Hand-over after the visit to a city-cleaning contractor. They run about forty sweepers from their own depots, mend them in their own workshop, and can't find drivers for the night rounds. They want a battery-driven, driverless outdoor street sweeper for squares, car parks and closed streets. With similar firms behind them, I expect 200 machines a year.

What they need:
- A swept path of at least 1.35 m and 12,000 m² an hour. Litter is leaves, wet grit, cups and drinks cans 66 mm across.
- 160 L of water on board to lay the dust.
- Litter must end up in their 240 L two-wheeled bins to EN 840 (rim 580 x 680 mm, 995 mm high without the lid, 580 mm over the wheels), which their lorries empty. One person changes the bin on a level road, with no forklift and no lifting by hand. The bin is rated for 96 kg, but wet litter overfills it, so allow for 140 kg.
- Six hours of sweeping on a charge, and a full charge within ten hours.
- On the move: at most 3.3 m long, 1.7 m wide and 2.2 m high, for car parks. At most 950 kg empty, for their trailer.
- Fully loaded, it climbs 15 % ramps 20 m long, and turns round in one go between walls 9.5 m apart.
- IP55; rain, hosing down and summer sun.
- A bystander must be able to stop it by hand.
- Wear parts changed at the depot with hand tools.

They would pay about 60,000 euros. For that, tooling must stay under 200,000 euros in all.

We build municipal vehicles: our own fabrication, machining, plastics, paint and assembly shops, with regular suppliers for castings, forgings, presswork, mouldings, composites, rubber, hydraulics and electronics.

**Design reasoning**

**What a night's round asks**

I take 800 kg empty as the design mass. With 160 kg of water and 140 kg of litter that makes 1,100 kg. Four load cases follow: the 15 % ramp, steering while standing still, a 3 g bump at the front axle, and the overfilled bin hanging out behind. Two front brushes 1,120 mm apart, with tips 396 mm across, sweep 1,516 mm. So 12,000 m²/h needs 7.9 km/h, and I gear the machine for 10.

**Air instead of a belt**

A belt could carry the litter up to the bin. At 60° it needs 1,391 / tan 60° = 803 mm of length to reach the bin's rim, and only about 840 mm lies between battery and bin. It would push out the water tank. A suction hose of 150 mm bore passes behind the tank, so I use air. The price is power: the fan takes an estimated 2.2 kW of the 3.5 kW total.

Two more brushes, behind the front wheels, bring the litter inward. Two wings gather it into a suction mouth with an arch 72 mm high, which lets a 66 mm can in.

**Getting 140 kg down to the road**

A built-in hopper would have to be raised over the rim of a bin standing on the road. Carrying the EN 840 bin itself avoids that. It stands 396 mm up, so a ramp of 1 in 4 would be 1.6 m long, and the bin (151 kg with its own mass) would pull at 151 x 9.81 x 0.243 = 360 N. One person shouldn't hold that.

Two bought lifting columns therefore lower a folding platform. They give 2 x 2,000 N against about 1,700 N for bin and platform. Drawn out, the bin's middle lies 255 mm behind the columns: 1,486 N x 0.255 m = 379 N m, and the platform adds some 60, against 2 x 300 N m. A see-saw flap stops the bin's wheels until the road lays it flat.

**Keeping the bin low and the weight spread**

The bin stands in a trough between rear rails set wider than the front ones. The traction motor's top is at 349 mm and can rise 30 mm, which leaves 14 mm under the trough. The 172 kg battery lies over the front axle, the tank in the middle and the bin close to the rear axle. The highest point, the mast cap, is at 1,982 mm.

**Frame and skin for 200 a year**

The tooling limit rules out pressed steel panels and large injection moulds. The frame is sawn S235 tube and laser-cut plate, welded: 40 x 60 x 3 mm for the chassis, 30 x 30 x 2 mm for the cage. It carries the load, so the skin can be 4 mm ABS, formed over one-sided tools or cut flat. The flat upper panels serve both sides, turned over. Only the small hoods and covers are injection moulded, in ASA; the camera housings are printed in nylon.

ABS grows in the sun. The long upper panel is located near its middle, and its furthest screw is 575 mm away: 575 x 50 K x 0.00009 = 2.6 mm. Its slots allow 3 mm. The steel frames behind the panels are cut away to ribs to save mass.

**Brushes and mouth that follow the paving**

Each brush has a 24 V gear motor of 6.8 N m. Tension springs carry most of the weight and leave an estimated 40 N on the bristles. Self-locking actuators lift the tools, and their lower pins run in slots, so a tool can ride up by itself. The front beam weighs about 30 kg and asks for some 150 N m at its pivot; 1,500 N at 0.18 m or more gives 270 N m.

**Air path**

Wet grit would rust painted sheet, so mouth, chute, chamber and fan housing are stainless 304, laser-cut, folded and welded. The chute turns the litter down into the bin. Air leaves upward through leaf screens and two pleated filters with 9.5 m² of cloth: 0.6 m³/s x 60 / 9.5 = 3.8 m/min. The air reaches the fan only after them, so the litter doesn't. Its motor gives 9.5 N m, and 2,200 W at 3,000 rpm needs 7.0. A shaker cleans the filters, and a foam gasket seals the bin's rim.

**Wheels, drive and steering**

A bought rear axle with motor, gears and differential costs no tooling. The ramp asks 1,100 x 9.81 x (0.148 + 0.02) x 0.247 = 448 N m; the axle gives 680 N m for a minute and 240 N m without a limit.

Steering while standing on dry asphalt, with half the mass in front, takes about 2,900 N at the rack when straight and 4,100 N at full lock. The gear gives 3,000 N, and 4,500 N at its peak. That is too near for an estimate: the force has to be measured before the gear is chosen.

The front axle is a 40 x 50 x 4 mm tube. A wheel load of 2,700 N acts 275 mm outside the spring: 742 N m, or 91 MPa. A 3 g bump makes that 274 MPa, which S235 won't bear, so the axle is S355. Fatigue at its welded spring risers, where S355 gains nothing, has yet to be worked out.

**Seeing, stopping and wiring**

Five lidars, four side cameras and a stereo camera watch the surroundings. The shoulder lidars stand on the steel cage, and the roof is screwed to the cage under the mast, because the skin moves with heat. Any of four stop buttons drops the main contactor and lets the spring brake close. One at the tail alone couldn't be reached from the front, so the nose and each side have one too, in series on the same safety relay. The side buttons sit on the steel frames, 332 mm behind the tips of the middle brushes. Lamps and computer have a converter ahead of the contactor, so the lamps stay lit.

The computer, power box and sweeping controller sit on one tray behind the front hatch. Power leads to the deck run back over the tank, and the front brushes' cables have slack at the beam's pivot. Water hoses to the front brushes run along the inner sides of the beam's arms.

**Building it and mending it**

Chassis and cage are welded first. Then come axles, mouth, brush arms, battery and tank. The air chamber is built on the bench and slides in from behind. Electronics, nose, upper sides and screen follow, then bin lift, tail, roof and lower sides. The wheels go on last.

A brush comes off by three M6 screws. A filter drops out by two thumb screws once the bin is out. Fan, motor and plate come down as one after six screws, into a hollow in the tank. With the nose off, the battery slides out forward. The kingpin bushes would need a press, so a screw puller worked with spanners has to come with each machine; it isn't in the model yet. Its claws go in through the 20 mm bore and grip behind the bush, where 39 mm are free between the upper and the lower one. With a plate at each end, the same screw draws the two new bushes in.

**Check against the brief**

- Path: met, 1,516 mm against 1,350. Area rate: speed met; clean pick-up at 7.9 km/h to be tested.
- Cans: the mouth is high enough; their run through the hose is to be tested.
- Water: the tank holds little more than 160 L to its brim, so the float valve has to shut very high. As drawn, some 6 L of room lie above its float, so 160 L isn't reached; the float must sit higher, then be tested. Four nozzles at 0.2 L/min empty it in 200 minutes, so a full shift needs a refill.
- Bin: the lift bears 140 kg, and only the empty platform is folded by hand. The bin's front foot slides on the trough, which asks for a pull of about 743 N x 0.3 = 220 N; to be tested with one person.
- Six hours: 23.5 kWh / 3.5 kW = 6.7 h on an estimated draw; to be tested. Charging: met with a 63 A charger at the depot, 460 Ah / 63 A = 7.3 h.
- Size: met, about 2.97 x 1.52 x 1.98 m with the front brushes raised right up, against 3.3 x 1.7 x 2.2 m.
- Mass: to be weighed. The design figure is 800 kg; adding up the pieces points nearer 860. Loaded that makes 1,160 kg: 472 N m on the ramp, 4,320 N at the rack and 289 MPa in the axle.
- Ramp: drive met. Clearance under the raised tools at a sharp foot or crest is small, a crest alone taking 1,550 x 0.15 / 4 = 58 mm; to be worked out for each tool, then tested.
- Turning: met. The outer brush runs on a radius of 4.2 m, so walls 8.4 m apart are enough, against 9.5 m.
- IP55: to be tested. Summer sun: the panels can grow; the heat in battery and electronics has to be worked out.
- Stop by hand: met. The buttons at the nose, the tail and both sides stand 0.78 to 1.15 m up, where people of all heights reach them. In front a hand goes in between the brushes: raised right up, their tips stand 844 mm ahead of the front axle and the button 505 mm, so a reach of 844 - 505 = 339 mm is enough. At the sides and the tail no brush is in the way.
- Wear parts: met for brushes, filters and flaps. The kingpin bushes wait for the screw puller; whether it draws worn bushes out of the axle, and new ones in, has to be tried. The front hubs' pressed-in bearings need a puller too.
- Price and tooling: not costed; both have to be before release. The bought axle, standard bin, sawn tube, flat panels and one-sided tools serve it.

Some weak spots stay open. There are no dampers on the leaf springs; a bump test must show if they are needed. No separator stands ahead of the filters, so wet dust reaches the cloth; if the shaker can't free it, one must be added. The mouth's steel sides run 10 mm over the road and will strike sharp edges that stand higher, so they need rubber edges.

design.py (build123d, millimetres) builds the pieces and their assembly, and ends with product, the parts list, where each made piece names the folder of its shop programs. Its other words: bodies: what moves as one, the first standing still; joins: how the copies of a body hold; joints: a tree, each at 0 in the pose drawn; stops: copies that meet at the end of a range; loops: pins that close a linkage; rolls: how it runs on the floor; springs: their two ends; cables: drawn only; order: each copy with the way it comes from, and how far; show: about six seconds of the product at work; along: threaded on before the wire is fixed; slings: cloth or cord fast to two bodies; bends: pressed aside as the other moves; carries: the load of its use; yearly: how many are made in a year; spec: the ratings, loads, sizes and flows of such a product; drives: what moves each axis; tools: tool points with their payload. Part 1 of 7:

FILE: design.py
"""Driverless street sweeper: 160 L of water, a 240 L bin, four disc brushes.

+x is the machine's left side, -y is forward, z is up; the front axle stands over y = 0."""
import contextlib
import functools
import itertools
import math

from build123d import *


SIDES = (1, -1)  # left, right
LOW = (Align.CENTER, Align.CENTER, Align.MIN)
HIGH = (Align.CENTER, Align.CENTER, Align.MAX)
CLEAR = {3: 3.4, 4: 4.5, 5: 5.5, 6: 6.6, 8: 9, 10: 11, 12: 13}  # clearance holes by thread
PITCH = {3: 0.5, 4: 0.7, 5: 0.8, 6: 1, 8: 1.25, 10: 1.5, 12: 1.75, 16: 2, 20: 2.5}


def sin(angle):
    return math.sin(math.radians(angle))


def cos(angle):
    return math.cos(math.radians(angle))


def tan(angle):
    return math.tan(math.radians(angle))


def grid(x, y, centre=(0, 0)):
    """The four corners of a hole pattern, x by y."""
    return [(centre[0] + i * x / 2, centre[1] + j * y / 2) for i in SIDES for j in SIDES]


def circle(d, count, start=0, centre=(0, 0)):
    """Points on a pitch circle."""
    return [(centre[0] + d / 2 * cos(start + 360 * k / count), centre[1] + d / 2 * sin(start + 360 * k / count)) for k in range(count)]


def facing(point, way, across=None):
    """A place whose z axis points that way."""
    return Plane(point, x_dir=across, z_dir=way).location


def shape_of(corners, radius=0):
    """A polygon; a corner (x, y, r) has a radius of its own."""
    radii = [c[2] if len(c) > 2 else radius for c in corners]
    with BuildSketch() as shape:
        with BuildLine():
            Polyline([c[:2] for c in corners], close=True)
        make_face()
        for c, r in zip(corners, radii):
            if r:
                fillet(shape.vertices().sort_by_distance((*c[:2], 0))[0], r)
    face = shape.face()
    return face if face.normal_at().Z > 0 else -face


def window(x0, x1, y0, y1, r):
    """A rectangle with round corners, by its edges."""
    return shape_of([(x0, y0), (x1, y0), (x1, y1), (x0, y1)], r)


def bore(d, places, depth=None):
    """In a part that is being built: holes down the z axis of each place, or right through."""
    with Locations(*places):
        Cylinder(d / 2, depth or 400, align=HIGH if depth else (Align.CENTER,) * 3, mode=Mode.SUBTRACT)


def plate(outline, thickness, holes=(), windows=()):
    """A flat piece on z = 0. holes: (diameter, points) for each size."""
    with BuildPart() as flat:
        with BuildSketch():
            add(outline)
            for opening in windows:
                add(opening, mode=Mode.SUBTRACT)
            for d, points in holes:
                with Locations(*points):
                    Circle(d / 2, mode=Mode.SUBTRACT)
        extrude(amount=thickness)
    return flat.part


def turned(profile):
    """A half section of (radius, z) corners, turned about z."""
    with BuildPart() as round_piece:
        with BuildSketch(Plane.XZ):
            add(shape_of(profile))
        revolve(axis=Axis.Z)
    return round_piece.part


def prism(foot, head):
    """A solid with flat sides, between two polygons that are given by their corners in space."""
    sides = [[foot[k], foot[k - 1], head[k - 1], head[k]] for k in range(len(foot))]
    return Solid(Shell([Face(Wire.make_polygon(corners)) for corners in [foot, head, *sides]])).fix()


def other_hand(part):
    """The mirror image of a piece, for the right side."""
    with BuildPart() as twin:
        add(part.mirror(Plane.YZ))
    return twin.part


# ---------------------------------------------------------------- main sizes
WHEELBASE, TRACK, TYRE_R, TYRE_W, TYRE_SHOULDER = 1550, 930, 247, 140, 38
WALL = 4
SEAM = 3  # gap between panels
LATTICE = 5  # steel frames behind the panels, one M5 diameter thick
PANEL_HOLE, PANEL_SCREW = 9, (7, 14, 2.8)  # step screws: shoulder, head, head height; the panels grow round them in the sun
PANEL_SLOT, NEAR_DATUM = 13, 250  # a long panel is located at its middle, and slides 3 mm at screws further off, which is enough for 70 degrees C
HINGE_SPACER = (4.3, PANEL_SCREW[0], WALL)  # a side door's hinges stand on the steel, through slots in the panel
ACCESS = 12  # a screw head passes one wall of a tube, and clamps the other

HINGE_HOLES = (17, 18)  # from the hinge's axis, and from its middle
LAMP_STUD = 12  # lamps and antennas have a hollow M12 stud for their lead
LIDAR_HOLES = (-32, 32)
# Steel box sections: width, height, wall
RAIL_TUBE, CAGE_TUBE, BEAM_TUBE, LINK_TUBE, AXLE_TUBE, BOX_TUBE = (40, 60, 3), (30, 30, 2), (40, 60, 3), (30, 40, 3), (40, 50, 4), (90, 90, 3)
BEAM_ARM_TUBE = (30, 50, 3)
INSERT = {4: 6, 5: 10}  # heat-set inserts in the printed pieces: length by thread; their holes are 1 wider
X, Y, Z = Vector(1, 0, 0), Vector(0, 1, 0), Vector(0, 0, 1)
FLIP = Rot(180, 0, 0)


def box_section(section, corner=1):
    w, h, wall = section
    return window(-w / 2, w / 2, -h / 2, h / 2, 1.5 * wall * corner) - window(wall - w / 2, w / 2 - wall, wall - h / 2, h / 2 - wall, 0.5 * wall * corner)


def tube(section, length, start=Z, end=Z):
    """A sawn box section along z; start and end are the normals of its two cuts."""
    with BuildPart() as piece:
        extrude(box_section(section).moved(Pos(0, 0, -100)), amount=length + 200, dir=Z)
        split(bisect_by=Plane((0, 0, 0), z_dir=start * math.copysign(1, start.Z)), keep=Keep.TOP)
        split(bisect_by=Plane((0, 0, length), z_dir=end * math.copysign(1, end.Z)), keep=Keep.BOTTOM)
    return piece.part


def way_of(place, direction=Z):
    """Where one of a place's own directions points."""
    return (place * Pos(direction)).position - place.position


def strip(line, thickness, width):
    """Bent sheet: a middle line of straights and arcs in the XZ plane, as wide along y."""
    edges = line.order_edges()
    at = lambda e, k, s: e.position_at(k) + e.tangent_at(k).cross(Y) * (s * thickness / 2) - Y * (width / 2)
    rim = [Edge.make_line(at(e, 0, s), at(e, 1, s)) if e.geom_type == GeomType.LINE else Edge.make_three_point_arc(*[at(e, k, s) for k in (0, 0.5, 1)]) for s in SIDES for e in edges]
    rim += [Edge.make_line(at(e, k, 1), at(e, k, -1)) for e, k in ((edges[0], 0), (edges[-1], 1))]
    with BuildPart() as bent:
        extrude(Face(Wire(rim)), amount=width, dir=Y)
    return bent.part


def folded(corners, thickness, width, radii=None):
    """Folded sheet by the (x, z) corners of its middle line; the inside radius is one thickness unless given."""
    with BuildLine(Plane.XZ) as line:
        FilletPolyline(corners, radius=[r + thickness / 2 for r in radii or [thickness] * (len(corners) - 2)])
    return strip(line.wire(), thickness, width)


# ---------------------------------------------------------------- skin: sides
# Side panels are drawn on their own leaning planes: u runs back, v up, w out.
LEAN, TAPER, KNEE = 3.4, 3.5, 310  # tumblehome; ahead of the knee the body narrows
LOWER_X, STEP = 597, 30  # the lower plane where it would meet the floor; the upper one lies a step further in
NOSE_SEAM, SILL, NOSE_LIP = -283, 292, 422
TUCK_FROM, TUCK_R = 430, 700  # the skirts roll under
ARCH_R, FLARE_R, FLARE_DEPTH = 272, 322, 20
BEVEL, BEVEL_DEPTH, WING_BEVEL_DEPTH = 0.64, 28, 55  # the belt line's bevel rises so much for each mm inward
SHOULDER = [(-340, 822), (-116, 879), (74, 922), (310, 964), (810, 1034), (1150, 1073), (1350, 1091), (1450, 1089), (1580, 1060),
            (1705, 1005), (1820, 945), (1925, 868), (1998, 797), (2048, 712), (2056, 620), (2036, 480), (2005, 260)]
WING_BELT = [(-340, 834, 0.33), (-116, 884, 0.6), (74, 924, BEVEL), (KNEE, 964, BEVEL), (500, 993, BEVEL)]  # u, v and the bevel's rise, which eases into the nose's band
SWOOSH = [(130, 447), (310, 471), (640, 518), (990, 566), (1210, 634), (1390, 733), (1595, 859), (1762, 965), (1850, 1022)]  # side panels over skirts
SILL_COVER = [(330, 250), (372, 400, 150), (440, 467, 70), (1236, 467, 10), (1085, 250)]
# The flank swells in a cove to a crease just over the swoosh, and turns back in under it: the crease's height and its distance from the swoosh, and the cove's
SWELL, SWELL_CREASE, SWELL_COVE = 14, 13, [(62, 5), (135, -0.8)]
SWELL_RUN = [(320, 17), (440, 5), (580, 0.3), (760, 0), (950, 0), (1100, 0), (1230, 0.5), (1380, 5), (1545, 17)]  # u, and how far it has died away there
ACCESS_COVER = [(988, 528, 40), (986, 765, 60), (1148, 1001, 20), (1378, 1003, 8), (1388, 602, 20), (1255, 528, 45)]  # it reaches down into the skirt
# The joint behind the cover runs on up to the belt line and down to the arch; there it is routed as a groove
PANEL_SEAM, SKIRT_SEAM, SEAM_DEPTH = [(1378, 1064), (1379.5, 1000)], [(1389.5, 612), (1392, 545)], 0.8
VENT = (1332, 1700, 1157, 1567, 70)
VENT_FLAP = (1338, 1510, 1169, 1556, 55)
STRIP = (KNEE + 3, KNEE + 17)  # white post between the upper panels
DOOR_GAP, DOOR_LIP = 5, 10
# Doors, hinged at the front: (plane, hinge line u, middle v, width, height, corner radius, hinges from the middle)
DOORS = {"Lower door": ("lower", 390, 735, 430, 304, 50, (-57, 57)),
         "Upper door": ("upper", 492, 1206, 382, 232, 50, (-31, 31)),
         "Socket door": ("lower", 1564, 826, 226, 214, 50, (0,))}
MARKER_AT = (18, 676)
# Panel screws, M5
WING_SCREWS = [(-89, 846), (99, 890), (285, 925), (285, 699), (270, 495)]
NOSE_SCREWS = [(-262, 782), (-262, 643), (-262, 504)]
ACCESS_SCREWS = [(1172, 980), (1345, 980), (1041, 803), (1028, 550), (1338, 636)]
SKIRT_SCREWS = [(350, 452), (1830, 640), (1830, 880)]  # its middle, like all of the side panel, is bonded to the frame with elastic polyurethane
SILL_SCREWS, SILL_DATUM = [(458, 447), (790, 447), (1133, 447)], 7.1  # the middle hole locates the cover
QUARTER_SCREWS = [(-6, 962), (137, 1080), (286, 1200), (286, 1015)]
UPPER_SCREWS = [(375, 1258), (375, 1030), (619, 1415), (950, 1519), (1214, 1541), (950, 1324), (950, 1101), (1343, 1135)]
FLAP_SCREWS = [(1352, 1488), (1352, 1235)]
VENT_SCREWS = [(1682, 1494), (1682, 1238)]
UPPER_DATUM = UPPER_SCREWS[3][0]
SIDE_STOP = (980, 1150)  # a stop button on each side, behind the middle brush; so near the datum the panel hardly moves round it
PILLAR_SCREWS = [(1590, 1583), (1760, 1417), (1840, 1133), (1640, 1104), (1840, 975)]


def side_plane(kind, side=1):
    """The outer face of the "lower", "wing", "upper" or "quarter" panels."""
    yaw = TAPER if kind in ("wing", "quarter") else 0
    out, back = Vector(side * cos(LEAN), 0, sin(LEAN)), Vector(0, 1, 0)
    out, back = out * cos(yaw) - back * sin(yaw), back * cos(yaw) + out * sin(yaw)
    knee = Vector(side * LOWER_X, KNEE, 0) - Vector(side * cos(LEAN), 0, sin(LEAN)) * (STEP if kind in ("upper", "quarter") else 0)
    return Plane(knee - back * KNEE, x_dir=back * side, z_dir=out)


def flat_on_sides(kind, w, thickness):
    """One flat piece serves both sides: the right one is turned over."""
    return [side_plane(kind).location * Pos(0, 0, w), side_plane(kind, -1).location * Pos(0, 0, w + thickness) * Rot(0, 180, 0)]


def beside(points, distance):
    """Points of the curve that runs at a distance to the left of the one through points."""
    curve = Edge.make_spline([Vector(*p) for p in points])
    spots = [(curve.position_at(k / 40), curve.tangent_at(k / 40)) for k in range(41)]
    return [p + Vector(-t.Y, t.X) * distance for p, t in spots]


def area_under(line, floor=200):
    with BuildSketch() as area:
        with BuildLine():
            Spline(line)
            Polyline(line[-1], (line[-1].X, floor), (line[0].X, floor), line[0])
        make_face()
    return area.face() if area.face().normal_at().Z > 0 else -area.face()


def under(points, distance):
    """The area under a line that is shifted to its left."""
    return area_under(beside(points, distance))


@functools.cache
def under_belt(w, inset):
    return under(SHOULDER, -w * BEVEL - inset * math.hypot(1, BEVEL))


def under_wing_belt(w, inset):
    return area_under([Vector(u, v - w * rise - inset * math.hypot(1, rise, 0.2)) for u, v, rise in WING_BELT])


@functools.cache
def side_form(inset, belt=under_belt):
    """The lower body's side as a solid, with the flares of the wheel arches. inset: 0 outside, WALL inside."""
    top, deep, flare = 6, 66, FLARE_DEPTH / (FLARE_R - ARCH_R)
    with BuildPart() as form:
        loft([belt(w, inset).moved(Pos(0, 0, w)) for w in (-deep, top)], ruled=True)
        with BuildSketch(Plane.YZ.offset(-400)):
            with BuildLine():
                roll = CenterArc((TUCK_FROM, -TUCK_R), TUCK_R - inset, 90, 17)
                Polyline(roll @ 1, ((roll @ 1).X, -2 * deep), (1200, -2 * deep), (1200, -inset), roll @ 0)
            make_face()
        extrude(amount=2600, dir=(1, 0, 0), mode=Mode.INTERSECT)
        with Locations(*[(u, TYRE_R, -inset * math.hypot(1, flare) - 1.5 * FLARE_DEPTH) for u in (0, WHEELBASE)]):
            Cone(FLARE_R - 1.5 * FLARE_DEPTH / flare, FLARE_R + top / flare * 2, 1.5 * FLARE_DEPTH + 2 * top, align=LOW, mode=Mode.SUBTRACT)
    return form.part


def wing_form(inset):
    return side_form(inset, under_wing_belt)


def swell_section(u, sunk, inset):
    """Square to the swoosh. Under the crease the skin turns in at 45 degrees."""
    line = Edge.make_spline([Vector(*p) for p in SWOOSH])
    k = min(range(1001), key=lambda k: abs((line @ (k / 1000)).X - u)) / 1000
    crease, back = (SWELL_CREASE + inset / 3, SWELL + 1.5 - inset * 1.1), 25
    with BuildSketch(Plane(line @ k - Z * sunk, x_dir=Z.cross(line % k), z_dir=line % k)) as section:
        with BuildLine():
            cove = ThreePointArc(crease, *[(n, w - inset) for n, w in SWELL_COVE])
            Polyline(cove @ 1, ((cove @ 1).X, crease[1] - back), (crease[0] - back, crease[1] - back), crease)
        make_face()
    return section.sketch


@functools.cache
def flank_form(inset):
    """The side with its swell; the crease is broken by a narrow flat."""
    with BuildPart() as form:
        loft([swell_section(u, sunk, inset) for u, sunk in SWELL_RUN])
        split(bisect_by=Plane.XY.offset(SWELL - inset), keep=Keep.BOTTOM)
        add(side_form(inset))
    return form.part


def side_skin(form, outline, depth, holes=(), seam=None):
    """A formed side panel, trimmed to an outline."""
    with BuildPart() as panel:
        add(form(0) - form(WALL))
        with BuildSketch(Plane.XY.offset(-depth)):
            add(outline)
        extrude(amount=depth + SWELL + 1, mode=Mode.INTERSECT)
        for d, points in holes:
            bore(d, points)
        if seam:
            with BuildSketch():
                SlotArc(Edge.make_line(*seam), SEAM)
            extrude(amount=SEAM_DEPTH, both=True, mode=Mode.SUBTRACT)
    return panel.part


def door_opening(name, grow):
    _, u, v, width, height, r, _ = DOORS[name]
    return window(u - grow, u + width + grow, v - height / 2 - grow, v + height / 2 + grow, r + grow)


def hinge_holes(name):
    """Where the fixed leaves of a side door's hinges are screwed on."""
    _, u, v, *_, hinges = DOORS[name]
    return [(u - HINGE_HOLES[0], v + h + k * HINGE_HOLES[1]) for h in hinges for k in SIDES]


def grown(face, by):
    return Face(face.outer_wire().offset_2d(by, kind=Kind.INTERSECTION))


def near(points, datum):
    return [p for p in points if abs(p[0] - datum) < NEAR_DATUM]


def slots(points, datum=-1000):
    """Slots along the machine, for those of a panel's screws that lie far from its datum."""
    return [SlotOverall(PANEL_SLOT, PANEL_HOLE).face().moved(Pos(*p)) for p in points if p not in near(points, datum)]


def wing_outline():
    with BuildSketch() as outline:
        add(shape_of([(NOSE_SEAM + SEAM, NOSE_LIP), (KNEE - SEAM / 2, NOSE_LIP), (KNEE - SEAM / 2, 960), (KNEE - 8, 1020), (NOSE_SEAM + SEAM, 1020)]))
        add(under(SWOOSH, SEAM / 2), mode=Mode.SUBTRACT)
        with Locations((0, TYRE_R)):
            Circle(ARCH_R, mode=Mode.SUBTRACT)
    return outline.sketch


@functools.cache
def make_left_wing():
    return side_skin(wing_form, wing_outline(), WING_BEVEL_DEPTH, [(PANEL_HOLE, WING_SCREWS + NOSE_SCREWS), (LAMP_STUD + 0.5, [MARKER_AT])])


def side_panel_outline():
    with BuildSketch() as outline:
        add(window(KNEE + SEAM / 2, SWOOSH[-1][0] - 10, NOSE_LIP, 1150, 0))
        add(under(SWOOSH, SEAM / 2), mode=Mode.SUBTRACT)
        add(grown(shape_of(ACCESS_COVER), SEAM), mode=Mode.SUBTRACT)
        for name in ("Lower door", "Socket door"):
            add(door_opening(name, DOOR_GAP / 2), mode=Mode.SUBTRACT)
        add(slots(hinge_holes("Lower door") + hinge_holes("Socket door")[:1]), mode=Mode.SUBTRACT)
    return outline.sketch


@functools.cache
def make_left_side_panel():
    return side_skin(flank_form, side_panel_outline(), BEVEL_DEPTH, seam=PANEL_SEAM)


def skirt_outline():
    with BuildSketch() as outline:
        add(under(SWOOSH, -SEAM / 2))
        add(window(SWOOSH[-1][0] - 20, 2120, 200, 1000, 0))
        add(window(0, 2200, SILL, 1100, 0), mode=Mode.INTERSECT)
        add([grown(shape_of(opening), SEAM) for opening in (SILL_COVER, ACCESS_COVER)], mode=Mode.SUBTRACT)
        add(door_opening("Socket door", DOOR_GAP / 2), mode=Mode.SUBTRACT)
        with Locations((0, TYRE_R), (WHEELBASE, TYRE_R)):
            Circle(ARCH_R, mode=Mode.SUBTRACT)
        add(slots(SKIRT_SCREWS + hinge_holes("Socket door")[1:]), mode=Mode.SUBTRACT)
    return outline.sketch


@functools.cache
def make_left_skirt():
    return side_skin(side_form, skirt_outline(), BEVEL_DEPTH, seam=SKIRT_SEAM)


def sill_cover_outline():
    with BuildSketch() as outline:
        add(shape_of(SILL_COVER))
        add(window(0, 2200, SILL, 1100, 0), mode=Mode.INTERSECT)
        add(slots(SILL_SCREWS[::2]), mode=Mode.SUBTRACT)
    return outline.sketch


@functools.cache
def make_left_sill_cover():
    return side_skin(side_form, sill_cover_outline(), BEVEL_DEPTH, [(SILL_DATUM, SILL_SCREWS[1:2])])


def make_right_wing():
    return other_hand(make_left_wing())


def make_right_side_panel():
    return other_hand(make_left_side_panel())


def make_right_skirt():
    return other_hand(make_left_skirt())


def make_right_sill_cover():
    return other_hand(make_left_sill_cover())


@functools.cache
def make_left_access_cover():
    """One panel from a little below the belt down into the skirt; the crease runs across it."""
    return side_skin(flank_form, shape_of(ACCESS_COVER), BEVEL_DEPTH, [(PANEL_HOLE, ACCESS_SCREWS)])


def make_right_access_cover():
    return other_hand(make_left_access_cover())


def make_quarter_panel():
    foot = [(u, v + (STEP + WALL) * rise + SEAM / 2) for u, v, rise in WING_BELT[1:4]]
    return plate(shape_of([(-112, foot[0][1] + 1), (*foot[1], 2000), (KNEE - 1, foot[2][1]), (KNEE - 1, 1258), (-112, 911)]), WALL, [(PANEL_HOLE, QUARTER_SCREWS)])


def make_post_strip():
    return plate(window(*STRIP, 965, 1262, 1), WALL)


PILLAR_JOINT = [(1470, 1610), (1610, 1566), (1610, 1500), (1622, 1200), (1622, 1120, 90), (1560, 1040)]  # black panel against white pillar


def make_upper_panel():
    outline = shape_of([(STRIP[1] + 1, 965), (810, 1035), (1400, 1090), *PILLAR_JOINT[::-1], (1300, 1602), (775, 1560, 420), (STRIP[1] + 1, 1275)])
    openings = [door_opening("Upper door", DOOR_GAP / 2), grown(window(*VENT), SEAM), *slots(UPPER_SCREWS, UPPER_DATUM), *slots(hinge_holes("Upper door"))]
    return plate(outline, WALL, [(PANEL_HOLE, near(UPPER_SCREWS, UPPER_DATUM)), (STOP_CLEAR, [SIDE_STOP])], openings)


def make_rear_pillar():
    joint = [(c[0] + 2 * SEAM, *c[1:]) for c in PILLAR_JOINT]
    outline = shape_of([*joint, (1940, 850), (1946, 1000, 500), (1908, 1165, 900), (1768, 1606, 190)])
    return plate(outline, WALL, [(PANEL_HOLE, PILLAR_SCREWS)], [grown(window(*VENT), SEAM)])


def make_vent_cover():
    return plate(window(*VENT), WALL, [(PANEL_HOLE, VENT_SCREWS + FLAP_SCREWS)])


def make_vent_flap():
    u0, u1, v0, v1, r = VENT_FLAP
    return plate(shape_of([(u0, v0, r), (u1, v0, 8), (u1, v1, 8), (u0, v1, r)]), 2, [(PANEL_HOLE, FLAP_SCREWS)])


# ---------------------------------------------------------------- skin: screen and roof
# One section, flat between two creases and rolled down to the rails, is swept from the nose over the roof to the tail.
CREASE_X, CREASE_R, RAIL_X, RAIL_DROP, BAND_MID = 385, 30, 500, 128, (455, 53)
SCREEN_AT, SCREEN_SLOPE, BROW_SLOPE, ROOF_SLOPE, BACK_LEAN = (-196, 1008), 40.5, 30.5, 4.3, 22
BROW_Y, CROWN_Y, ROOF_Z, BACK_Y = 232, 728, 1718, 1830
SHELF_AT, SHELF_SLOPE = (-389, 843), 11.7  # the screen stands on the nose's shelf
ROOF_SEAM_Y, ROOF_END = 488, (1812, 1425)
HATCH = (514, 431, 70, 387)  # width, length, corner radius, hinge line up the screen
BROW_Z = SCREEN_AT[1] + (BROW_Y - SCREEN_AT[0]) * tan(SCREEN_SLOPE)
CROWN_Z = BROW_Z + (CROWN_Y - BROW_Y) * tan(BROW_SLOPE)
SCREEN = Pos(0, *SCREEN_AT) * Rot(SCREEN_SLOPE, 0, 0)
SHELF = Pos(0, *SHELF_AT) * Rot(SHELF_SLOPE, 0, 0)
ROOF_SEAM = Pos(0, ROOF_SEAM_Y, BROW_Z + (ROOF_SEAM_Y - BROW_Y) * tan(BROW_SLOPE)) * Rot(SHELF_SLOPE, 0, 0)


def on_roof(y):
    """A place on the roof's middle line, lying along its slope."""
    return Pos(0, y, CROWN_Z + (y - CROWN_Y) * tan(ROOF_SLOPE)) * Rot(ROOF_SLOPE, 0, 0)


BAND = Edge.make_three_point_arc((CREASE_X, 0), (BAND_MID[0], -BAND_MID[1]), (RAIL_X, -RAIL_DROP))


def on_band(x, side=1):
    """A place on the rolled band, square to it, in the section's coordinates (x across, z out)."""
    angle = math.degrees(math.asin((x - BAND.arc_center.X) / BAND.radius))
    return Pos(side * x, 0, BAND.arc_center.Y + BAND.radius * cos(angle)) * Rot(0, 0, 90 - 90 * side) * Rot(0, angle, 0)


def top_section(inset):
    with BuildSketch() as section:
        with Locations(BAND.arc_center):
            Circle(BAND.radius - inset)
        add(window(0, BAND.arc_center.X, -400, 100, 0))
        add(window(0, 600, -RAIL_DROP - 42, -inset, 0), mode=Mode.INTERSECT)
        fillet(section.vertices().sort_by_distance((CREASE_X, 0, 0))[0], CREASE_R - inset)
        mirror(about=Plane.YZ)
    return section.face()


def top_path():
    start = (SCREEN * Pos(0, -330, 0)).position
    corners = [(start.Y, start.Z), (BROW_Y, BROW_Z), (CROWN_Y, CROWN_Z), (CROWN_Y + (ROOF_Z - CROWN_Z) / tan(ROOF_SLOPE), ROOF_Z),
               (BACK_Y, ROOF_Z), (BACK_Y + 360 * tan(BACK_LEAN), ROOF_Z - 360)]
    with BuildLine(Plane.YZ) as path:
        FilletPolyline(corners, radius=[1500, 560, 3000, 290])
    return path.wire()


@functools.cache
def top_form(inset):
    """Screen and roof as one solid. inset: 0 outside, WALL inside."""
    with BuildPart() as form:
        sweep(top_section(inset).moved(SCREEN * Pos(0, -330, 0) * Rot(90, 0, 0)), path=top_path())
    return form.part


def top_skin(frame):
    """The whole upper skin, seen from a piece's own frame."""
    return (top_form(0) - top_form(WALL)).moved(frame.inverse())


def hatch_opening(grow):
    width, length, r, top = HATCH
    return window(-width / 2 - grow, width / 2 + grow, top - length - grow, top + grow, r + grow)


HATCH_HINGES, HATCH_LATCHES = (-121, 121), (-118, 118)
INDICATOR_AT = (420, 170)  # on the band, up the screen
STEREO_AT = Pos(0, 300, BROW_Z + 39) * Rot(BROW_SLOPE + 2, 0, 0)
STEREO_FEET = [STEREO_AT * Pos(s * 35, -8, 0) for s in SIDES]  # its two screws come from inside, and are reached through the hatch


def hatch_hinge_holes():
    return [(x + k * HINGE_HOLES[1], HATCH[3] + HINGE_HOLES[0]) for x in HATCH_HINGES for k in SIDES]


def indicator_places():
    return [SCREEN * Pos(0, INDICATOR_AT[1], 0) * on_band(INDICATOR_AT[0], s) for s in SIDES]


def make_screen():
    here = SCREEN.inverse()
    with BuildPart() as screen:
        add(top_skin(SCREEN))
        with Locations(here * SHELF * Pos(0, (SHELF.inverse() * ROOF_SEAM).position.Y - SEAM, 0.4)):
            Box(2 * RAIL_X, 1400, 900, align=(Align.CENTER, Align.MAX, Align.MIN), mode=Mode.INTERSECT)
        extrude(hatch_opening(DOOR_GAP / 2), amount=20, both=True, mode=Mode.SUBTRACT)
        bore(CLEAR[4], hatch_hinge_holes())
        bore(LAMP_STUD + 0.5, [here * at * Pos(0, 0, 2) for at in indicator_places()], 10)
        bore(12, [here * STEREO_AT * Pos(0, 0, 8)], 24)  # camera lead
        bore(PANEL_HOLE, [here * at * Pos(0, 0, 8) for at in STEREO_FEET], 24)
    return screen.part


def make_seam_strip():
    """Stuck under the screen's rear edge; the roof is bedded on its other half"""
    brow = Rot(BROW_SLOPE - SHELF_SLOPE + 90, 0, 0)
    with BuildPart() as flashing:
        extrude((top_section(WALL) - top_section(WALL + 2)).moved(brow), amount=100, both=True)
        Box(2 * BAND_MID[0] + 40, 40, 400, mode=Mode.INTERSECT)
    return flashing.part


POD_Y, POD_X, POD_CAMERAS, CAMERA_X = 960, 444, (838, 1140), 480
MAST_Y, ANTENNA_Y = 1210, (925, 1575)
ROOF_COVER_Y, ROOF_COVER = 1685, (300, 60, 8)  # a low land behind the rear antenna: width, length, height
MAST_FIXINGS, MAST_LEAD = circle(110, 4, 45), (45, 0)
POD_SCREWS, POD_SPACER, POD_HOLE, POD_UNDER = [(0, s * 58) for s in SIDES], (5.3, 14, 10), 20, WALL + 2
ROOF_SCREW_Z, ROOF_SCREW_X = 1502, 355
BACK = Pos(0, BACK_Y + (ROOF_Z - ROOF_SCREW_Z) * tan(BACK_LEAN), ROOF_SCREW_Z) * Rot(BACK_LEAN - 90, 0, 0)  # the roof's rear face
ROOF_SCREWS = [BACK * Pos(s * ROOF_SCREW_X, 0, 0) for s in SIDES]


def pod_places():
    return [on_roof(POD_Y) * on_band(POD_X, s) for s in SIDES]


def camera_places():
    return [on_roof(y) * on_band(CAMERA_X, s) for s in SIDES for y in POD_CAMERAS]


def antenna_places():
    return [on_roof(ANTENNA_Y[0]), Pos(0, ANTENNA_Y[1], ROOF_Z)]


def make_roof():
    here = ROOF_SEAM.inverse()
    end = (here * Pos(0, *ROOF_END)).position.Z
    with BuildPart() as roof:
        add(top_skin(ROOF_SEAM))
        with Locations((0, 0, end)):
            Box(2 * RAIL_X, 2000, 1200, align=(Align.CENTER, Align.MIN, Align.MIN), mode=Mode.INTERSECT)
        bore(POD_HOLE, [here * at * Pos(*p, 2) for at in pod_places() for p in POD_SCREWS] + [here * on_roof(MAST_Y) * Pos(*MAST_LEAD, 2)], 10)  # screws and leads
        bore(PANEL_HOLE, [here * at * Pos(0, 0, 2) for at in [*ROOF_SCREWS, *[on_roof(MAST_Y) * Pos(*p) for p in MAST_FIXINGS]]], 10)
        bore(12, [here * at * Pos(0, 0, 2) for at in pod_places() + camera_places()], 10)
        bore(LAMP_STUD + 0.5, [here * at * Pos(0, 0, 2) for at in antenna_places()], 10)
    return roof.part


# ---------------------------------------------------------------- skin: nose
# Drawn with x across, y up and z forward from the seam.
NOSE = Plane((0, NOSE_SEAM, 0), x_dir=(1, 0, 0), z_dir=(0, -1, 0)).location
NOSE_DEPTH, NOSE_MID, NOSE_CROWN, NOSE_FLAT = 250, 628, 130, 42
# A band falls gently from the screen's foot to a crease, sweeps round the corners and runs on as the wings' bevel.
# Two of its contours on the shelf: depth under it, the front's y, the corner's x and radius, and a point behind the seam
NOSE_BAND = [(0, 0, 402, 60, (478, 150)), (40, -160, 528, 200, (574, 150))]
NOSE_FACE = (481, 86, 86, 76)  # half width, height over and under the middle, corner radius
NOSE_SLOPES = (10, 53, 46)  # sides, brow and chin, from the forward direction
GROOVE, GROOVE_DEPTH, RECESS_SLOPE, RECESS_R = (922, 44, 18), 8, 56, 6  # length, width, corner radius
HEADLAMP_X, HEADLAMP_D, HEADLAMP_POCKET = 318, 110, 124
PAD_AT, PAD, PAD_DEPTH = (307, 63), (136, 100, 30), 7
NOSE_BROW = Pos(0, NOSE_MID + NOSE_FACE[1], NOSE_DEPTH - 8) * Rot(NOSE_SLOPES[1] - 90, 0, 0)  # y runs up the brow
NOSE_CHIN = Pos(0, NOSE_MID - NOSE_FACE[2], NOSE_DEPTH - 8) * Rot(90 - NOSE_SLOPES[2], 0, 0)
NOSE_LIDAR_AT, CHIN_AT = NOSE_BROW * Pos(0, 28, 0), NOSE_CHIN * Pos(0, -95, 0)
NOSE_STOP = NOSE_BROW * Pos(-PAD_AT[0], PAD_AT[1], -PAD_DEPTH)  # a stop button on the right pad's floor, reached between the front brushes


def nose_section(z, inset):
    back = NOSE_DEPTH - 8 - z
    side, brow, chin = (size + back * tan(slope) - inset / cos(slope) for size, slope in zip(NOSE_FACE, NOSE_SLOPES))
    lean = back * 0.06  # toward the seam the sides lean as the wings do
    r = NOSE_FACE[3] + back * 0.34 - inset * 1.3
    corners = [(side + lean * chin / 240, NOSE_MID - chin), (side - lean * brow / 240, NOSE_MID + brow)]
    return shape_of([*corners, *[(-x, y) for x, y in corners[::-1]]], r).moved(Pos(0, 0, z))


def recess(outline, depth, inset):
    """A hollow with steep walls under z = 0, where it has that outline. Its floor's edge is rounded; on the sheet's back its rim is broken."""
    rim = 1.15 * inset  # how deep the steep wall begins
    flare = RECESS_SLOPE / 2 if inset else RECESS_SLOPE
    wall = lambda down: grown(outline, 1.05 * inset / sin(RECESS_SLOPE) - down / tan(RECESS_SLOPE)).moved(Pos(0, 0, -down))
    with BuildPart() as hollow:
        top = rim if inset else -2
        extrude(wall(top), amount=depth + inset - top, dir=-Z, taper=90 - RECESS_SLOPE)
        fillet(hollow.faces().sort_by(Axis.Z)[0].edges(), RECESS_R + 0.65 * inset)
        if inset:
            extrude(wall(rim), amount=rim + 2, dir=Z, taper=flare - 90)
    return hollow.part


def over_band(inset):
    """All that lies over the shelf and its band."""
    contour = lambda deep, y, x, r, end: shape_of([(x - inset / 4, y, r), end, (-end[0], end[1]), (inset / 4 - x, y, r)]).moved(Pos(0, 0, -deep))
    with BuildPart() as air:
        with Locations((0, 0, -NOSE_BAND[1][0])):
            Box(1400, 600, 400, align=LOW)
        loft([contour(*sizes) for sizes in NOSE_BAND], ruled=True, mode=Mode.SUBTRACT)
    return air.part.moved(NOSE.inverse() * SHELF * Pos(0, 0, -1.03 * inset))


@functools.cache
def nose_form(inset):
    """The nose as a solid. inset: 0 outside, WALL inside."""
    centred = lambda length, width, r: window(-length / 2, length / 2, -width / 2, width / 2, r)
    with BuildPart() as form:
        loft([nose_section(-30, inset), nose_section(NOSE_DEPTH, inset)], ruled=True)
        with BuildSketch(Plane.YZ):  # the face is crowned from top to bottom
            with Locations((NOSE_MID, NOSE_DEPTH - NOSE_CROWN)):
                SlotCenterToCenter(2 * NOSE_FLAT, 2 * (NOSE_CROWN - inset))
            add(window(100, 1200, -60, NOSE_DEPTH - 24, 0))
        extrude(amount=700, both=True, mode=Mode.INTERSECT)
        add(over_band(inset), mode=Mode.SUBTRACT)
        add(recess(centred(*GROOVE), GROOVE_DEPTH, inset).moved(Pos(0, NOSE_MID, NOSE_DEPTH)), mode=Mode.SUBTRACT)
        for s in SIDES:
            add(recess(Face(Wire.make_circle(HEADLAMP_POCKET / 2)), GROOVE_DEPTH, inset).moved(Pos(s * HEADLAMP_X, NOSE_MID, NOSE_DEPTH)), mode=Mode.SUBTRACT)
            add(recess(centred(*PAD), PAD_DEPTH, inset).moved(NOSE_BROW * Pos(s * PAD_AT[0], PAD_AT[1], 0)), mode=Mode.SUBTRACT)
    return form.part


def make_nose():
    with BuildPart() as nose:
        add(nose_form(0) - nose_form(WALL))
        with Locations((0, NOSE_LIP, 0)):
            Box(1400, 700, 400, align=(Align.CENTER, Align.MIN, Align.MIN), mode=Mode.INTERSECT)
        bore(LAMP_STUD + 0.5, [(s * HEADLAMP_X, NOSE_MID, NOSE_DEPTH + 1) for s in SIDES], 30)
        bore(12, [NOSE_LIDAR_AT * Pos(0, 0, 2), CHIN_AT * Pos(0, 0, 2)], 10)  # sensor leads
        bore(STOP_HOLE, [NOSE_STOP * Pos(0, 0, 2)], 10)
    return nose.part


# ---------------------------------------------------------------- skin: tail
# Drawn from behind: y runs up the tail from the floor.
TAIL_Y, TAIL_LEAN = 2195, 10.4  # where its plane would meet the floor
TAIL = Pos(0, TAIL_Y, 0) * Rot(0, 0, 180) * Rot(90 - TAIL_LEAN, 0, 0)
TAIL_FROM, TAIL_TO = 380, 1482
TAIL_WRAP = [(260, 136), (450, 88), (680, 34), (900, 92), (1050, 80), (1200, 90), (1400, 112), (1570, 120)]  # how far its corners reach forward
TAIL_DOOR = (640, 385, 1445, 12)  # width, from, to, corner radius; its opening runs out at the foot, where the bin's lift goes down
TAIL_HINGES, TAIL_STRIP = (-415, 125), 353  # on the machine's right; the middle of the flat strips beside the door
TAIL_SCREWS, TAIL_LAMPS, SIGNAL_LAMPS = ([(s * TAIL_STRIP, v) for s in SIDES for v in heights] for heights in ((610, 980), (765,), (925,)))
STOP_AT, SOUNDER_AT, REAR_LIDAR_AT = ((-TAIL_STRIP, v) for v in (1150, 1235, 1330))  # on its left
STOP_HOLE, STOP_CLEAR = 22.5, 34  # the stop button and the lidar sit on the steel frame alone
EXHAUST = (335, 442, 1120, 1400, 10)
DOOR_SWITCH, SWITCH_X, SWITCH_SCREWS = (44, 22, 8), -250, [(s * 15, 0) for s in SIDES]


def tail_edge(v):
    """Half the tail's width: it ends just inside the side panels."""
    return LOWER_X - STEP - WALL - 3 - v * cos(TAIL_LEAN) * tan(LEAN)


def tail_section(x, inset):
    """A cut along the tail's height, out on one of its corners."""
    wrap, line = Edge.make_spline([Vector(*p) for p in TAIL_WRAP]), []
    for k in range(27):
        (v, reach, _), way = wrap.position_at(k / 26), wrap.tangent_at(k / 26)
        span = tail_edge(v) - CREASE_X
        line.append((v, -reach * (x - CREASE_X) / span - inset * math.hypot(1, reach / span, 1.1 * way.Y / way.X * (x > CREASE_X))))
    with BuildSketch(Plane.YZ.offset(x)) as section:
        with BuildLine():
            Spline(line)
            Polyline(line[-1], (line[-1][0], -400), (line[0][0], -400), line[0])
        make_face()
    return section.sketch


@functools.cache
def tail_form(inset):
    """Flat between two creases, with corners that wrap forward. inset: 0 outside, WALL inside."""
    with BuildPart() as form:
        loft([tail_section(x, inset) for x in (CREASE_X - 30, LOWER_X)], ruled=True)
        mirror(about=Plane.YZ)
        extrude(window(20 - CREASE_X, CREASE_X - 20, TAIL_WRAP[0][0], TAIL_WRAP[-1][0], 0), amount=-400)
        split(bisect_by=Plane.XY.offset(-inset), keep=Keep.BOTTOM)
    return form.part


def tail_opening(grow):
    width, _, high, r = TAIL_DOOR
    return window(-width / 2 - grow, width / 2 + grow, 0, high + grow, max(r + grow, 6))


def tail_outline():
    with BuildSketch() as outline:
        add(shape_of([(s * tail_edge(v), v) for s, v in ((1, TAIL_FROM), (1, TAIL_TO), (-1, TAIL_TO), (-1, TAIL_FROM))]))
        add([tail_opening(DOOR_GAP / 2), window(*EXHAUST)], mode=Mode.SUBTRACT)
    return outline.face()


def tail_hinge_holes():
    return [(TAIL_DOOR[0] / 2 + HINGE_HOLES[0], (TAIL_DOOR[1] + TAIL_DOOR[2]) / 2 + h + k * HINGE_HOLES[1]) for h in TAIL_HINGES for k in SIDES]


def make_tail():
    with BuildPart() as tail:
        add(tail_form(0) - tail_form(WALL))
        extrude(tail_outline(), amount=180, both=True, mode=Mode.INTERSECT)
        bore(PANEL_HOLE, TAIL_SCREWS + TAIL_FIXINGS)
        bore(CLEAR[4], tail_hinge_holes())
        bore(LAMP_STUD + 0.5, [*TAIL_LAMPS, *SIGNAL_LAMPS, SOUNDER_AT])
        bore(STOP_HOLE, [REAR_LIDAR_AT])
        bore(STOP_CLEAR, [STOP_AT])
    return tail.part


# ---------------------------------------------------------------- chassis and cage
CHASSIS_X, CHASSIS_Z, CHASSIS_TOP, CHASSIS_Y = 190, 450, 480, (-385, 1170)
REAR_X, REAR_END = 330, 1896  # the rear rails stand further apart, and the bin sits low between them
POST_AT, BEAM_PIVOT, MIDDLE_PIVOT, MOUTH_PIVOT = (275, -205), (258, -85), (455, 900), (85, 325)
LIFT_Y, MOUTH_LIFT_AT = 690, (130, 438)  # the middle actuators hang on posts there; the mouth's on the cross member, at x and z
PIVOT_Z = 340  # of all arms and spring eyes
HOOPS = {"Front hoop": (325, 1368), "Middle hoop": (900, 1646), "Rear hoop": (1790, 1632)}  # y, top
HOOP_R, HOOP_X = 100, LOWER_X - (STEP + WALL + LATTICE + CAGE_TUBE[0] / 2) / cos(LEAN)  # HOOP_X: a leg's middle line at the floor
CROSS_Y = (POST_AT[1], HOOPS["Front hoop"][0], LIFT_Y, CHASSIS_Y[1] - RAIL_TUBE[0] / 2)
OUTRIGGER_Y, OUTRIGGER_X, STUB_X = (HOOPS["Front hoop"][0], LIFT_Y, HOOPS["Middle hoop"][0], HOOPS["Rear hoop"][0]), 536, REAR_X - RAIL_TUBE[0] / 2
REAR_FROM = OUTRIGGER_Y[2] + RAIL_TUBE[0] / 2
DASH_Z, DASH_X, STAY_Z, TRAY_Z, LIFT_POST = 930, 375, 730, 850, 130
BLOCK_X, NOSE_BLOCK_Y = 345, -365
CHAMBER_Z, TOP_RAIL_X, CHAMBER_SCREWS = 1442, 460, [(s * 428, y) for s in SIDES for y in (960, 1345, 1730)]
DECK_T, DECK_END, BIN_FLOOR_T, BIN_FLOOR_Y, BAY_HALF = 5, 1130, 3, 1205, 296
DECK_TOP, BIN_Z = CHASSIS_TOP + DECK_T, 396
# The bin's front foot, which bears half its weight, stands on a weigh bar. At each shake of the filters the fan stands, the seal lifts and the bin is weighed.
# Sweeping ends at the 96 kg of litter that the bin is rated for; frame and lift are sized for 140.
SCALE_Y, SCALE, SCALE_PAD, SCALE_SCREWS = 1288, (520, 56, 20), (200, 44), grid(490, 32)
RAIL_FOOT = CHASSIS_TOP - RAIL_TUBE[1]
FORK, CLEVIS = (49.5, 50, 5, RAIL_FOOT - PIVOT_Z, 22), (21.5, 20, 4, 28, 10)  # inside width, leg width, thickness, the pin's height, and the leg beyond it
# Pins are shoulder screws ISO 7379, a little longer than their forks, so that the nuts pinch nothing: shoulder, its length, thread, its length, head, its height
PINS = {"Pivot pin": (16, 60, 12, 18, 24, 10), "Kingpin": (20, 100, 16, 22, 30, 14), "Lift pin": (6, 30, 5, 9.5, 10, 4.5), "Roller axle": (12, 30, 10, 16, 18, 8),
        "Platform pin": (16, 12, 12, 18, 24, 10)}
PIN_D, KING_D, LIFT_HOLE = PINS["Pivot pin"][0], PINS["Kingpin"][0], 6.3
KEEPER_DROP, SLIPPER_ROLLER = 32, (PIN_D + 0.1, 30, FORK[0] - 1)  # a spring's flat rear end runs under a roller, over a second pin that keeps it
SLIPPER_FORK = (*FORK[:4], KEEPER_DROP + FORK[4] - 4)
FLOAT, MOUTH_FLOAT, FLOAT_FROM, FLOAT_CHEEK = 40, 72, 14, 30  # a tool rides up so far over a bump, in slotted cheeks of this width
SPRING_HALF = 300


def bolt_holes(section, spots, access=ACCESS):
    """In a tube along z that is being built: M6 through its +y wall, reached through the other."""
    _, h, wall = section
    bore(CLEAR[6], [facing((0, h / 2, z), Y) for z in spots], wall + 1)
    bore(access, [facing((0, -h / 2, z), -Y) for z in spots], wall + 1)


def make_rail():
    length = CHASSIS_Y[1] - CHASSIS_Y[0]
    with BuildPart() as rail:
        add(tube(RAIL_TUBE, length))
        bolt_holes(RAIL_TUBE, [NOSE_BLOCK_Y - CHASSIS_Y[0]])
    return rail.part


def make_rear_rail():
    return tube(RAIL_TUBE, REAR_END - REAR_FROM)


def make_cross_member():
    return tube(RAIL_TUBE, 2 * CHASSIS_X - RAIL_TUBE[0])


def make_outrigger():
    return tube(RAIL_TUBE, OUTRIGGER_X - CHASSIS_X - RAIL_TUBE[0] / 2)


def make_rear_outrigger():
    return tube(RAIL_TUBE, OUTRIGGER_X - REAR_X - RAIL_TUBE[0] / 2)

def make_stub():
    return tube(RAIL_TUBE, STUB_X - CHASSIS_X - RAIL_TUBE[0] / 2)


def u_corners(inside, width, t, pin_z, beyond):
    half, top = (inside + t) / 2, pin_z + beyond
    return [(-half, top), (-half, t / 2), (half, t / 2), (half, top)]


def u_bracket(sizes, d, further=(0,)):
    """Bent from flat bar. The web lies on z = 0, and the pin holes run along x."""
    inside, width, t, pin_z, _ = sizes
    with BuildPart() as bracket:
        add(folded(u_corners(*sizes), t, width))
        bore(d, [facing((0, 0, pin_z + z), X) for z in further])
    return bracket.part


def make_fork():
    return u_bracket(FORK, PIN_D + 0.2)


def make_slipper_fork():
    return u_bracket(SLIPPER_FORK, PIN_D + 0.2, (0, KEEPER_DROP))


def make_clevis():
    return u_bracket(CLEVIS, LIFT_HOLE)


def float_cheek(travel):
    """Its foot is on y = 0. The lifted tool hangs on the slot's upper end."""
    half, top, r = FLOAT_CHEEK / 2, FLOAT_FROM + travel, LIFT_HOLE / 2
    slot = SlotCenterToCenter(travel - 2 * r + PINS["Lift pin"][0], LIFT_HOLE, rotation=90).moved(Pos(0, top - travel / 2))
    return plate(shape_of([(-half, 0), (half, 0), (half, top + CLEVIS[4], 12), (-half, top + CLEVIS[4], 12)]), CLEVIS[2], windows=[slot])


def make_float_cheek():
    return float_cheek(FLOAT)


def make_mouth_float_cheek():
    return float_cheek(MOUTH_FLOAT)


def hoop_x(z):
    return HOOP_X - z * tan(LEAN)


def hoop_corners(name):
    """The middle line of a hoop, (x, z), from its left foot."""
    foot, top = CHASSIS_TOP + CAGE_TUBE[0] / 2 * sin(LEAN), HOOPS[name][1] - CAGE_TUBE[0] / 2
    return [(hoop_x(foot), foot), (hoop_x(top), top), (-hoop_x(top), top), (-hoop_x(foot), foot)]


def hoop(name):
    corners = hoop_corners(name)
    with BuildPart() as bent:
        with BuildLine(Plane.XZ) as line:
            FilletPolyline(corners, radius=HOOP_R)
        sweep(box_section(CAGE_TUBE, 0).moved(Pos(corners[0][0], 0, corners[0][1]) * Rot(0, -LEAN, 0)), path=line.wire())
        if name == "Front hoop":
            bore(CLEAR[6], [(s * BLOCK_X, 0, HOOPS[name][1]) for s in SIDES], CAGE_TUBE[2] + 1)
            bore(ACCESS, [Pos(s * BLOCK_X, 0, HOOPS[name][1] - CAGE_TUBE[1]) * FLIP for s in SIDES], CAGE_TUBE[2] + 1)
    return bent.part


def make_front_hoop():
    return hoop("Front hoop")


def make_middle_hoop():
    return hoop("Middle hoop")


def make_rear_hoop():
    return hoop("Rear hoop")


PAD_LENGTH, PADS = 70, [("Front hoop", 640), ("Front hoop", 880), ("Middle hoop", 640), ("Middle hoop", 900), ("Rear hoop", 640)]


def make_pad():
    """Stands the lower side frame off its hoop."""
    return tube(CAGE_TUBE, PAD_LENGTH)


def make_post():
    return tube(CAGE_TUBE, DASH_Z - CAGE_TUBE[1] / 2 - CHASSIS_TOP)


def make_lift_post():
    return tube(CAGE_TUBE, LIFT_POST)


def make_dash_bar():
    with BuildPart() as bar:
        add(tube(CAGE_TUBE, 2 * DASH_X))
        bolt_holes(CAGE_TUBE, [DASH_X + s * BLOCK_X for s in SIDES])
    return bar.part


def wing_stay_place(side):
    return facing((side * (POST_AT[0] + CAGE_TUBE[0] / 2), POST_AT[1], STAY_Z), X * side, Y)


def wing_stay(side):
    place, wing = wing_stay_place(side), side_plane("wing", side).offset(-WALL - LATTICE)
    return tube(CAGE_TUBE, (wing.origin - place.position).dot(wing.z_dir) / abs(wing.z_dir.X), end=way_of(place.inverse(), wing.z_dir))


def make_left_wing_stay():
    return wing_stay(1)


def make_right_wing_stay():
    return wing_stay(-1)


TIE_HALF = hoop_x(TRAY_Z) - CAGE_TUBE[0] / 2 / cos(LEAN)
TRAY_FROM, TRAY_TO = POST_AT[1] + CAGE_TUBE[0] / 2, HOOPS["Front hoop"][0] - CAGE_TUBE[0] / 2
TRAY_MOUNTS, NUT_ACCESS = grid(2 * POST_AT[0], 380, (0, (TRAY_FROM + TRAY_TO) / 2)), 17


def make_hoop_tie():
    return tube(CAGE_TUBE, 2 * TIE_HALF, Vector(0, -sin(LEAN), cos(LEAN)), Vector(0, sin(LEAN), cos(LEAN)))


def make_tray_rail():
    with BuildPart() as rail:
        add(tube(CAGE_TUBE, TRAY_TO - TRAY_FROM))
        bolt_holes(CAGE_TUBE, [y - TRAY_FROM for _, y in TRAY_MOUNTS[:2]], NUT_ACCESS)
    return rail.part


TOP_RAIL, TOP_RAIL_Y = (50, 6), (HOOPS["Middle hoop"][0] + CAGE_TUBE[0] / 2, HOOPS["Rear hoop"][0] - CAGE_TUBE[0] / 2)  # angle: leg, thickness


def angle_bar(section, length):
    size, t = section
    return plate(shape_of([(0, 0), (size, 0), (size, t), (t, t), (t, size), (0, size)]), length)


def top_rail_place(side):
    return facing((side * TOP_RAIL_X, TOP_RAIL_Y[side > 0], CHAMBER_Z), -Y * side, -X * side)


def make_top_rail():
    with BuildPart() as rail:
        add(angle_bar(TOP_RAIL, TOP_RAIL_Y[1] - TOP_RAIL_Y[0]))
        bore(6, [facing((TOP_RAIL_X - x, 0, y - TOP_RAIL_Y[0]), -Y) for x, y in CHAMBER_SCREWS[:3]], TOP_RAIL[1] + 1)
    return rail.part


SPINE_Z, MAST_SEAT_D = (HOOPS["Middle hoop"][1] + HOOPS["Rear hoop"][1] - CAGE_TUBE[1]) / 2, 230
MAST_SEAT, MAST_POST = on_roof(MAST_Y) * Pos(0, 0, -WALL - LATTICE), Pos(0, MAST_Y, SPINE_Z + CAGE_TUBE[1] / 2)
POD_BRACKET = (40, 45, 80)  # width, its leg down the hoop, and its reach behind the pod's middle


def make_spine():
    return tube(CAGE_TUBE, TOP_RAIL_Y[1] - TOP_RAIL_Y[0])


def make_mast_post():
    up = way_of(MAST_SEAT)
    return tube(CAGE_TUBE, (MAST_SEAT.position - MAST_POST.position).dot(up) / up.Z, end=up)


def make_mast_seat():
    """The roof is screwed down on it, inside the mast's foot."""
    return plate(Face(Wire.make_circle(MAST_SEAT_D / 2)), LATTICE, [(5, MAST_FIXINGS), (BEAM_HOLE, [MAST_LEAD])])


def pod_seat(side):
    """The top of a pod's bracket, just under the roof."""
    return pod_places()[side < 0] * Pos(0, 0, -POD_UNDER)


def pod_bracket_place(side):
    """Under the pod's screws, with y along the bend on the middle hoop's front face and x pointing back."""
    up = way_of(pod_seat(side))
    return facing((pod_seat(side) * Pos(POD_SCREWS[0][0], 0, 0)).position, up, Y - up * up.Y)


def make_left_pod_bracket():
    (width, leg, reach), t, place = POD_BRACKET, LATTICE, pod_bracket_place(1)
    back, down = way_of(place, X), way_of(place.inverse(), way_of(place, Y).cross(Y))
    corner = (HOOPS["Middle hoop"][0] - (CAGE_TUBE[0] + t) / 2 - (place * Pos(0, 0, -t / 2)).position.Y) / back.Y
    here = place.inverse() * pod_seat(1)
    with BuildPart() as bracket:
        add(folded([(reach, -t / 2), (corner, -t / 2), (corner + leg * down.X, leg * down.Z - t / 2)], t, width))
        bore(5, [here * Pos(*p) for p in POD_SCREWS], t + 1)
        bore(BEAM_HOLE, [here], t + 1)
    return bracket.part


def make_right_pod_bracket():
    with BuildPart() as twin:
        add(make_left_pod_bracket().mirror(Plane.XZ))
    return twin.part


def flares(*axles, rib=0):
    return [Face(Wire.make_circle(FLARE_R + 5 + rib)).moved(Pos(u, TYRE_R)) for u in axles]


RIB, TAB = 24, 30  # the frames are cut away to ribs along the panels' joints, with a tab for each screw beside them


def lightening(outlines, tabs=(), axles=()):
    """Windows between a frame's ribs, by their corners or edges. tabs: a screw, and the way from it to the next rib."""
    with BuildSketch() as windows:
        add([shape_of(outline, 8) if isinstance(outline, list) else window(*outline, 8) for outline in outlines])
        for screw, way in tabs:
            SlotArc(Edge.make_line(screw, Vector(screw) + way * 41), TAB, mode=Mode.SUBTRACT)
        for arch in flares(*axles, rib=RIB):
            add(arch, mode=Mode.SUBTRACT)
    return windows.faces()


LINER, LINER_WRAP = (FLARE_R + 8, 1.5, 150), 90  # a rolled liner over each wheel keeps spray and grit out of the body: radius, thickness, width; degrees


def make_arch_liner():
    """It arches over the y axis."""
    r, t, width = LINER
    return strip(Wire([Edge.make_three_point_arc(*[(r * sin(a), 0, r * cos(a)) for a in (-LINER_WRAP / 2, 0, LINER_WRAP / 2)])]), t, width)


CREASE_RELIEF = (8, [(988, 564), (1025, 573)], [(1355, 715), (1385, 734)])  # slots, so that the access cover lies on its lands and not on the foot of its crease


def make_lower_frame():
    outline = shape_of([(KNEE, 435), (1870, 435, 20), (1870, 905, 30), (1700, 998, 300), (1420, 1092, 260), (810, 1025), (KNEE, 955)])
    round_door = [[(345, 902), (880, 902), (880, 1008), (810, 1001), (345, 936)], (345, 880, 478, 568), (836, 880, 595, 875)]
    round_cover = [[(1004, 548), (1250, 548), (1364, 612), (1362, 962), (1164, 962), (1056, 790), (1004, 740)], [(920, 478), (964, 478), (964, 758), (1132, 1008), (1132, 1036), (920, 1013)],
                   (996, 1282, 478, 514), [(1156, 1018), (1380, 1018), (1380, 1062), (1156, 1039)]]
    round_socket = [[(1410, 500), (1772, 500), (1772, 695), (1545, 695), (1530, 812), (1410, 812)], [(1402, 840), (1530, 840), (1548, 960), (1650, 960), (1650, 988), (1430, 1062), (1402, 1062)],
                    (1808, 1848, 660, 860), (1808, 1848, 520, 620)]
    windows = lightening(round_door + round_cover + round_socket, [(ACCESS_SCREWS[3], -X), (ACCESS_SCREWS[4], X)], [WHEELBASE])
    windows += [door_opening("Lower door", -DOOR_LIP), door_opening("Socket door", -DOOR_LIP), *flares(WHEELBASE)]
    windows += [SlotArc(Edge.make_line(*ends), CREASE_RELIEF[0]).face() for ends in CREASE_RELIEF[1:]]
    return plate(outline, LATTICE, [(5, ACCESS_SCREWS + SKIRT_SCREWS + SILL_SCREWS), (4, hinge_holes("Lower door") + hinge_holes("Socket door"))], windows)


def make_wing_frame():
    outline = shape_of([(-240, 490), (KNEE - 0.5, 470), (KNEE - 0.5, 955), (74, 914), (-240, 840, 10)])
    windows = lightening([[(-170, 520), (268, 520), (268, 906), (74, 872), (-170, 810)]], axles=[0])
    return plate(outline, LATTICE, [(5, WING_SCREWS)], [*windows, *flares(0)])
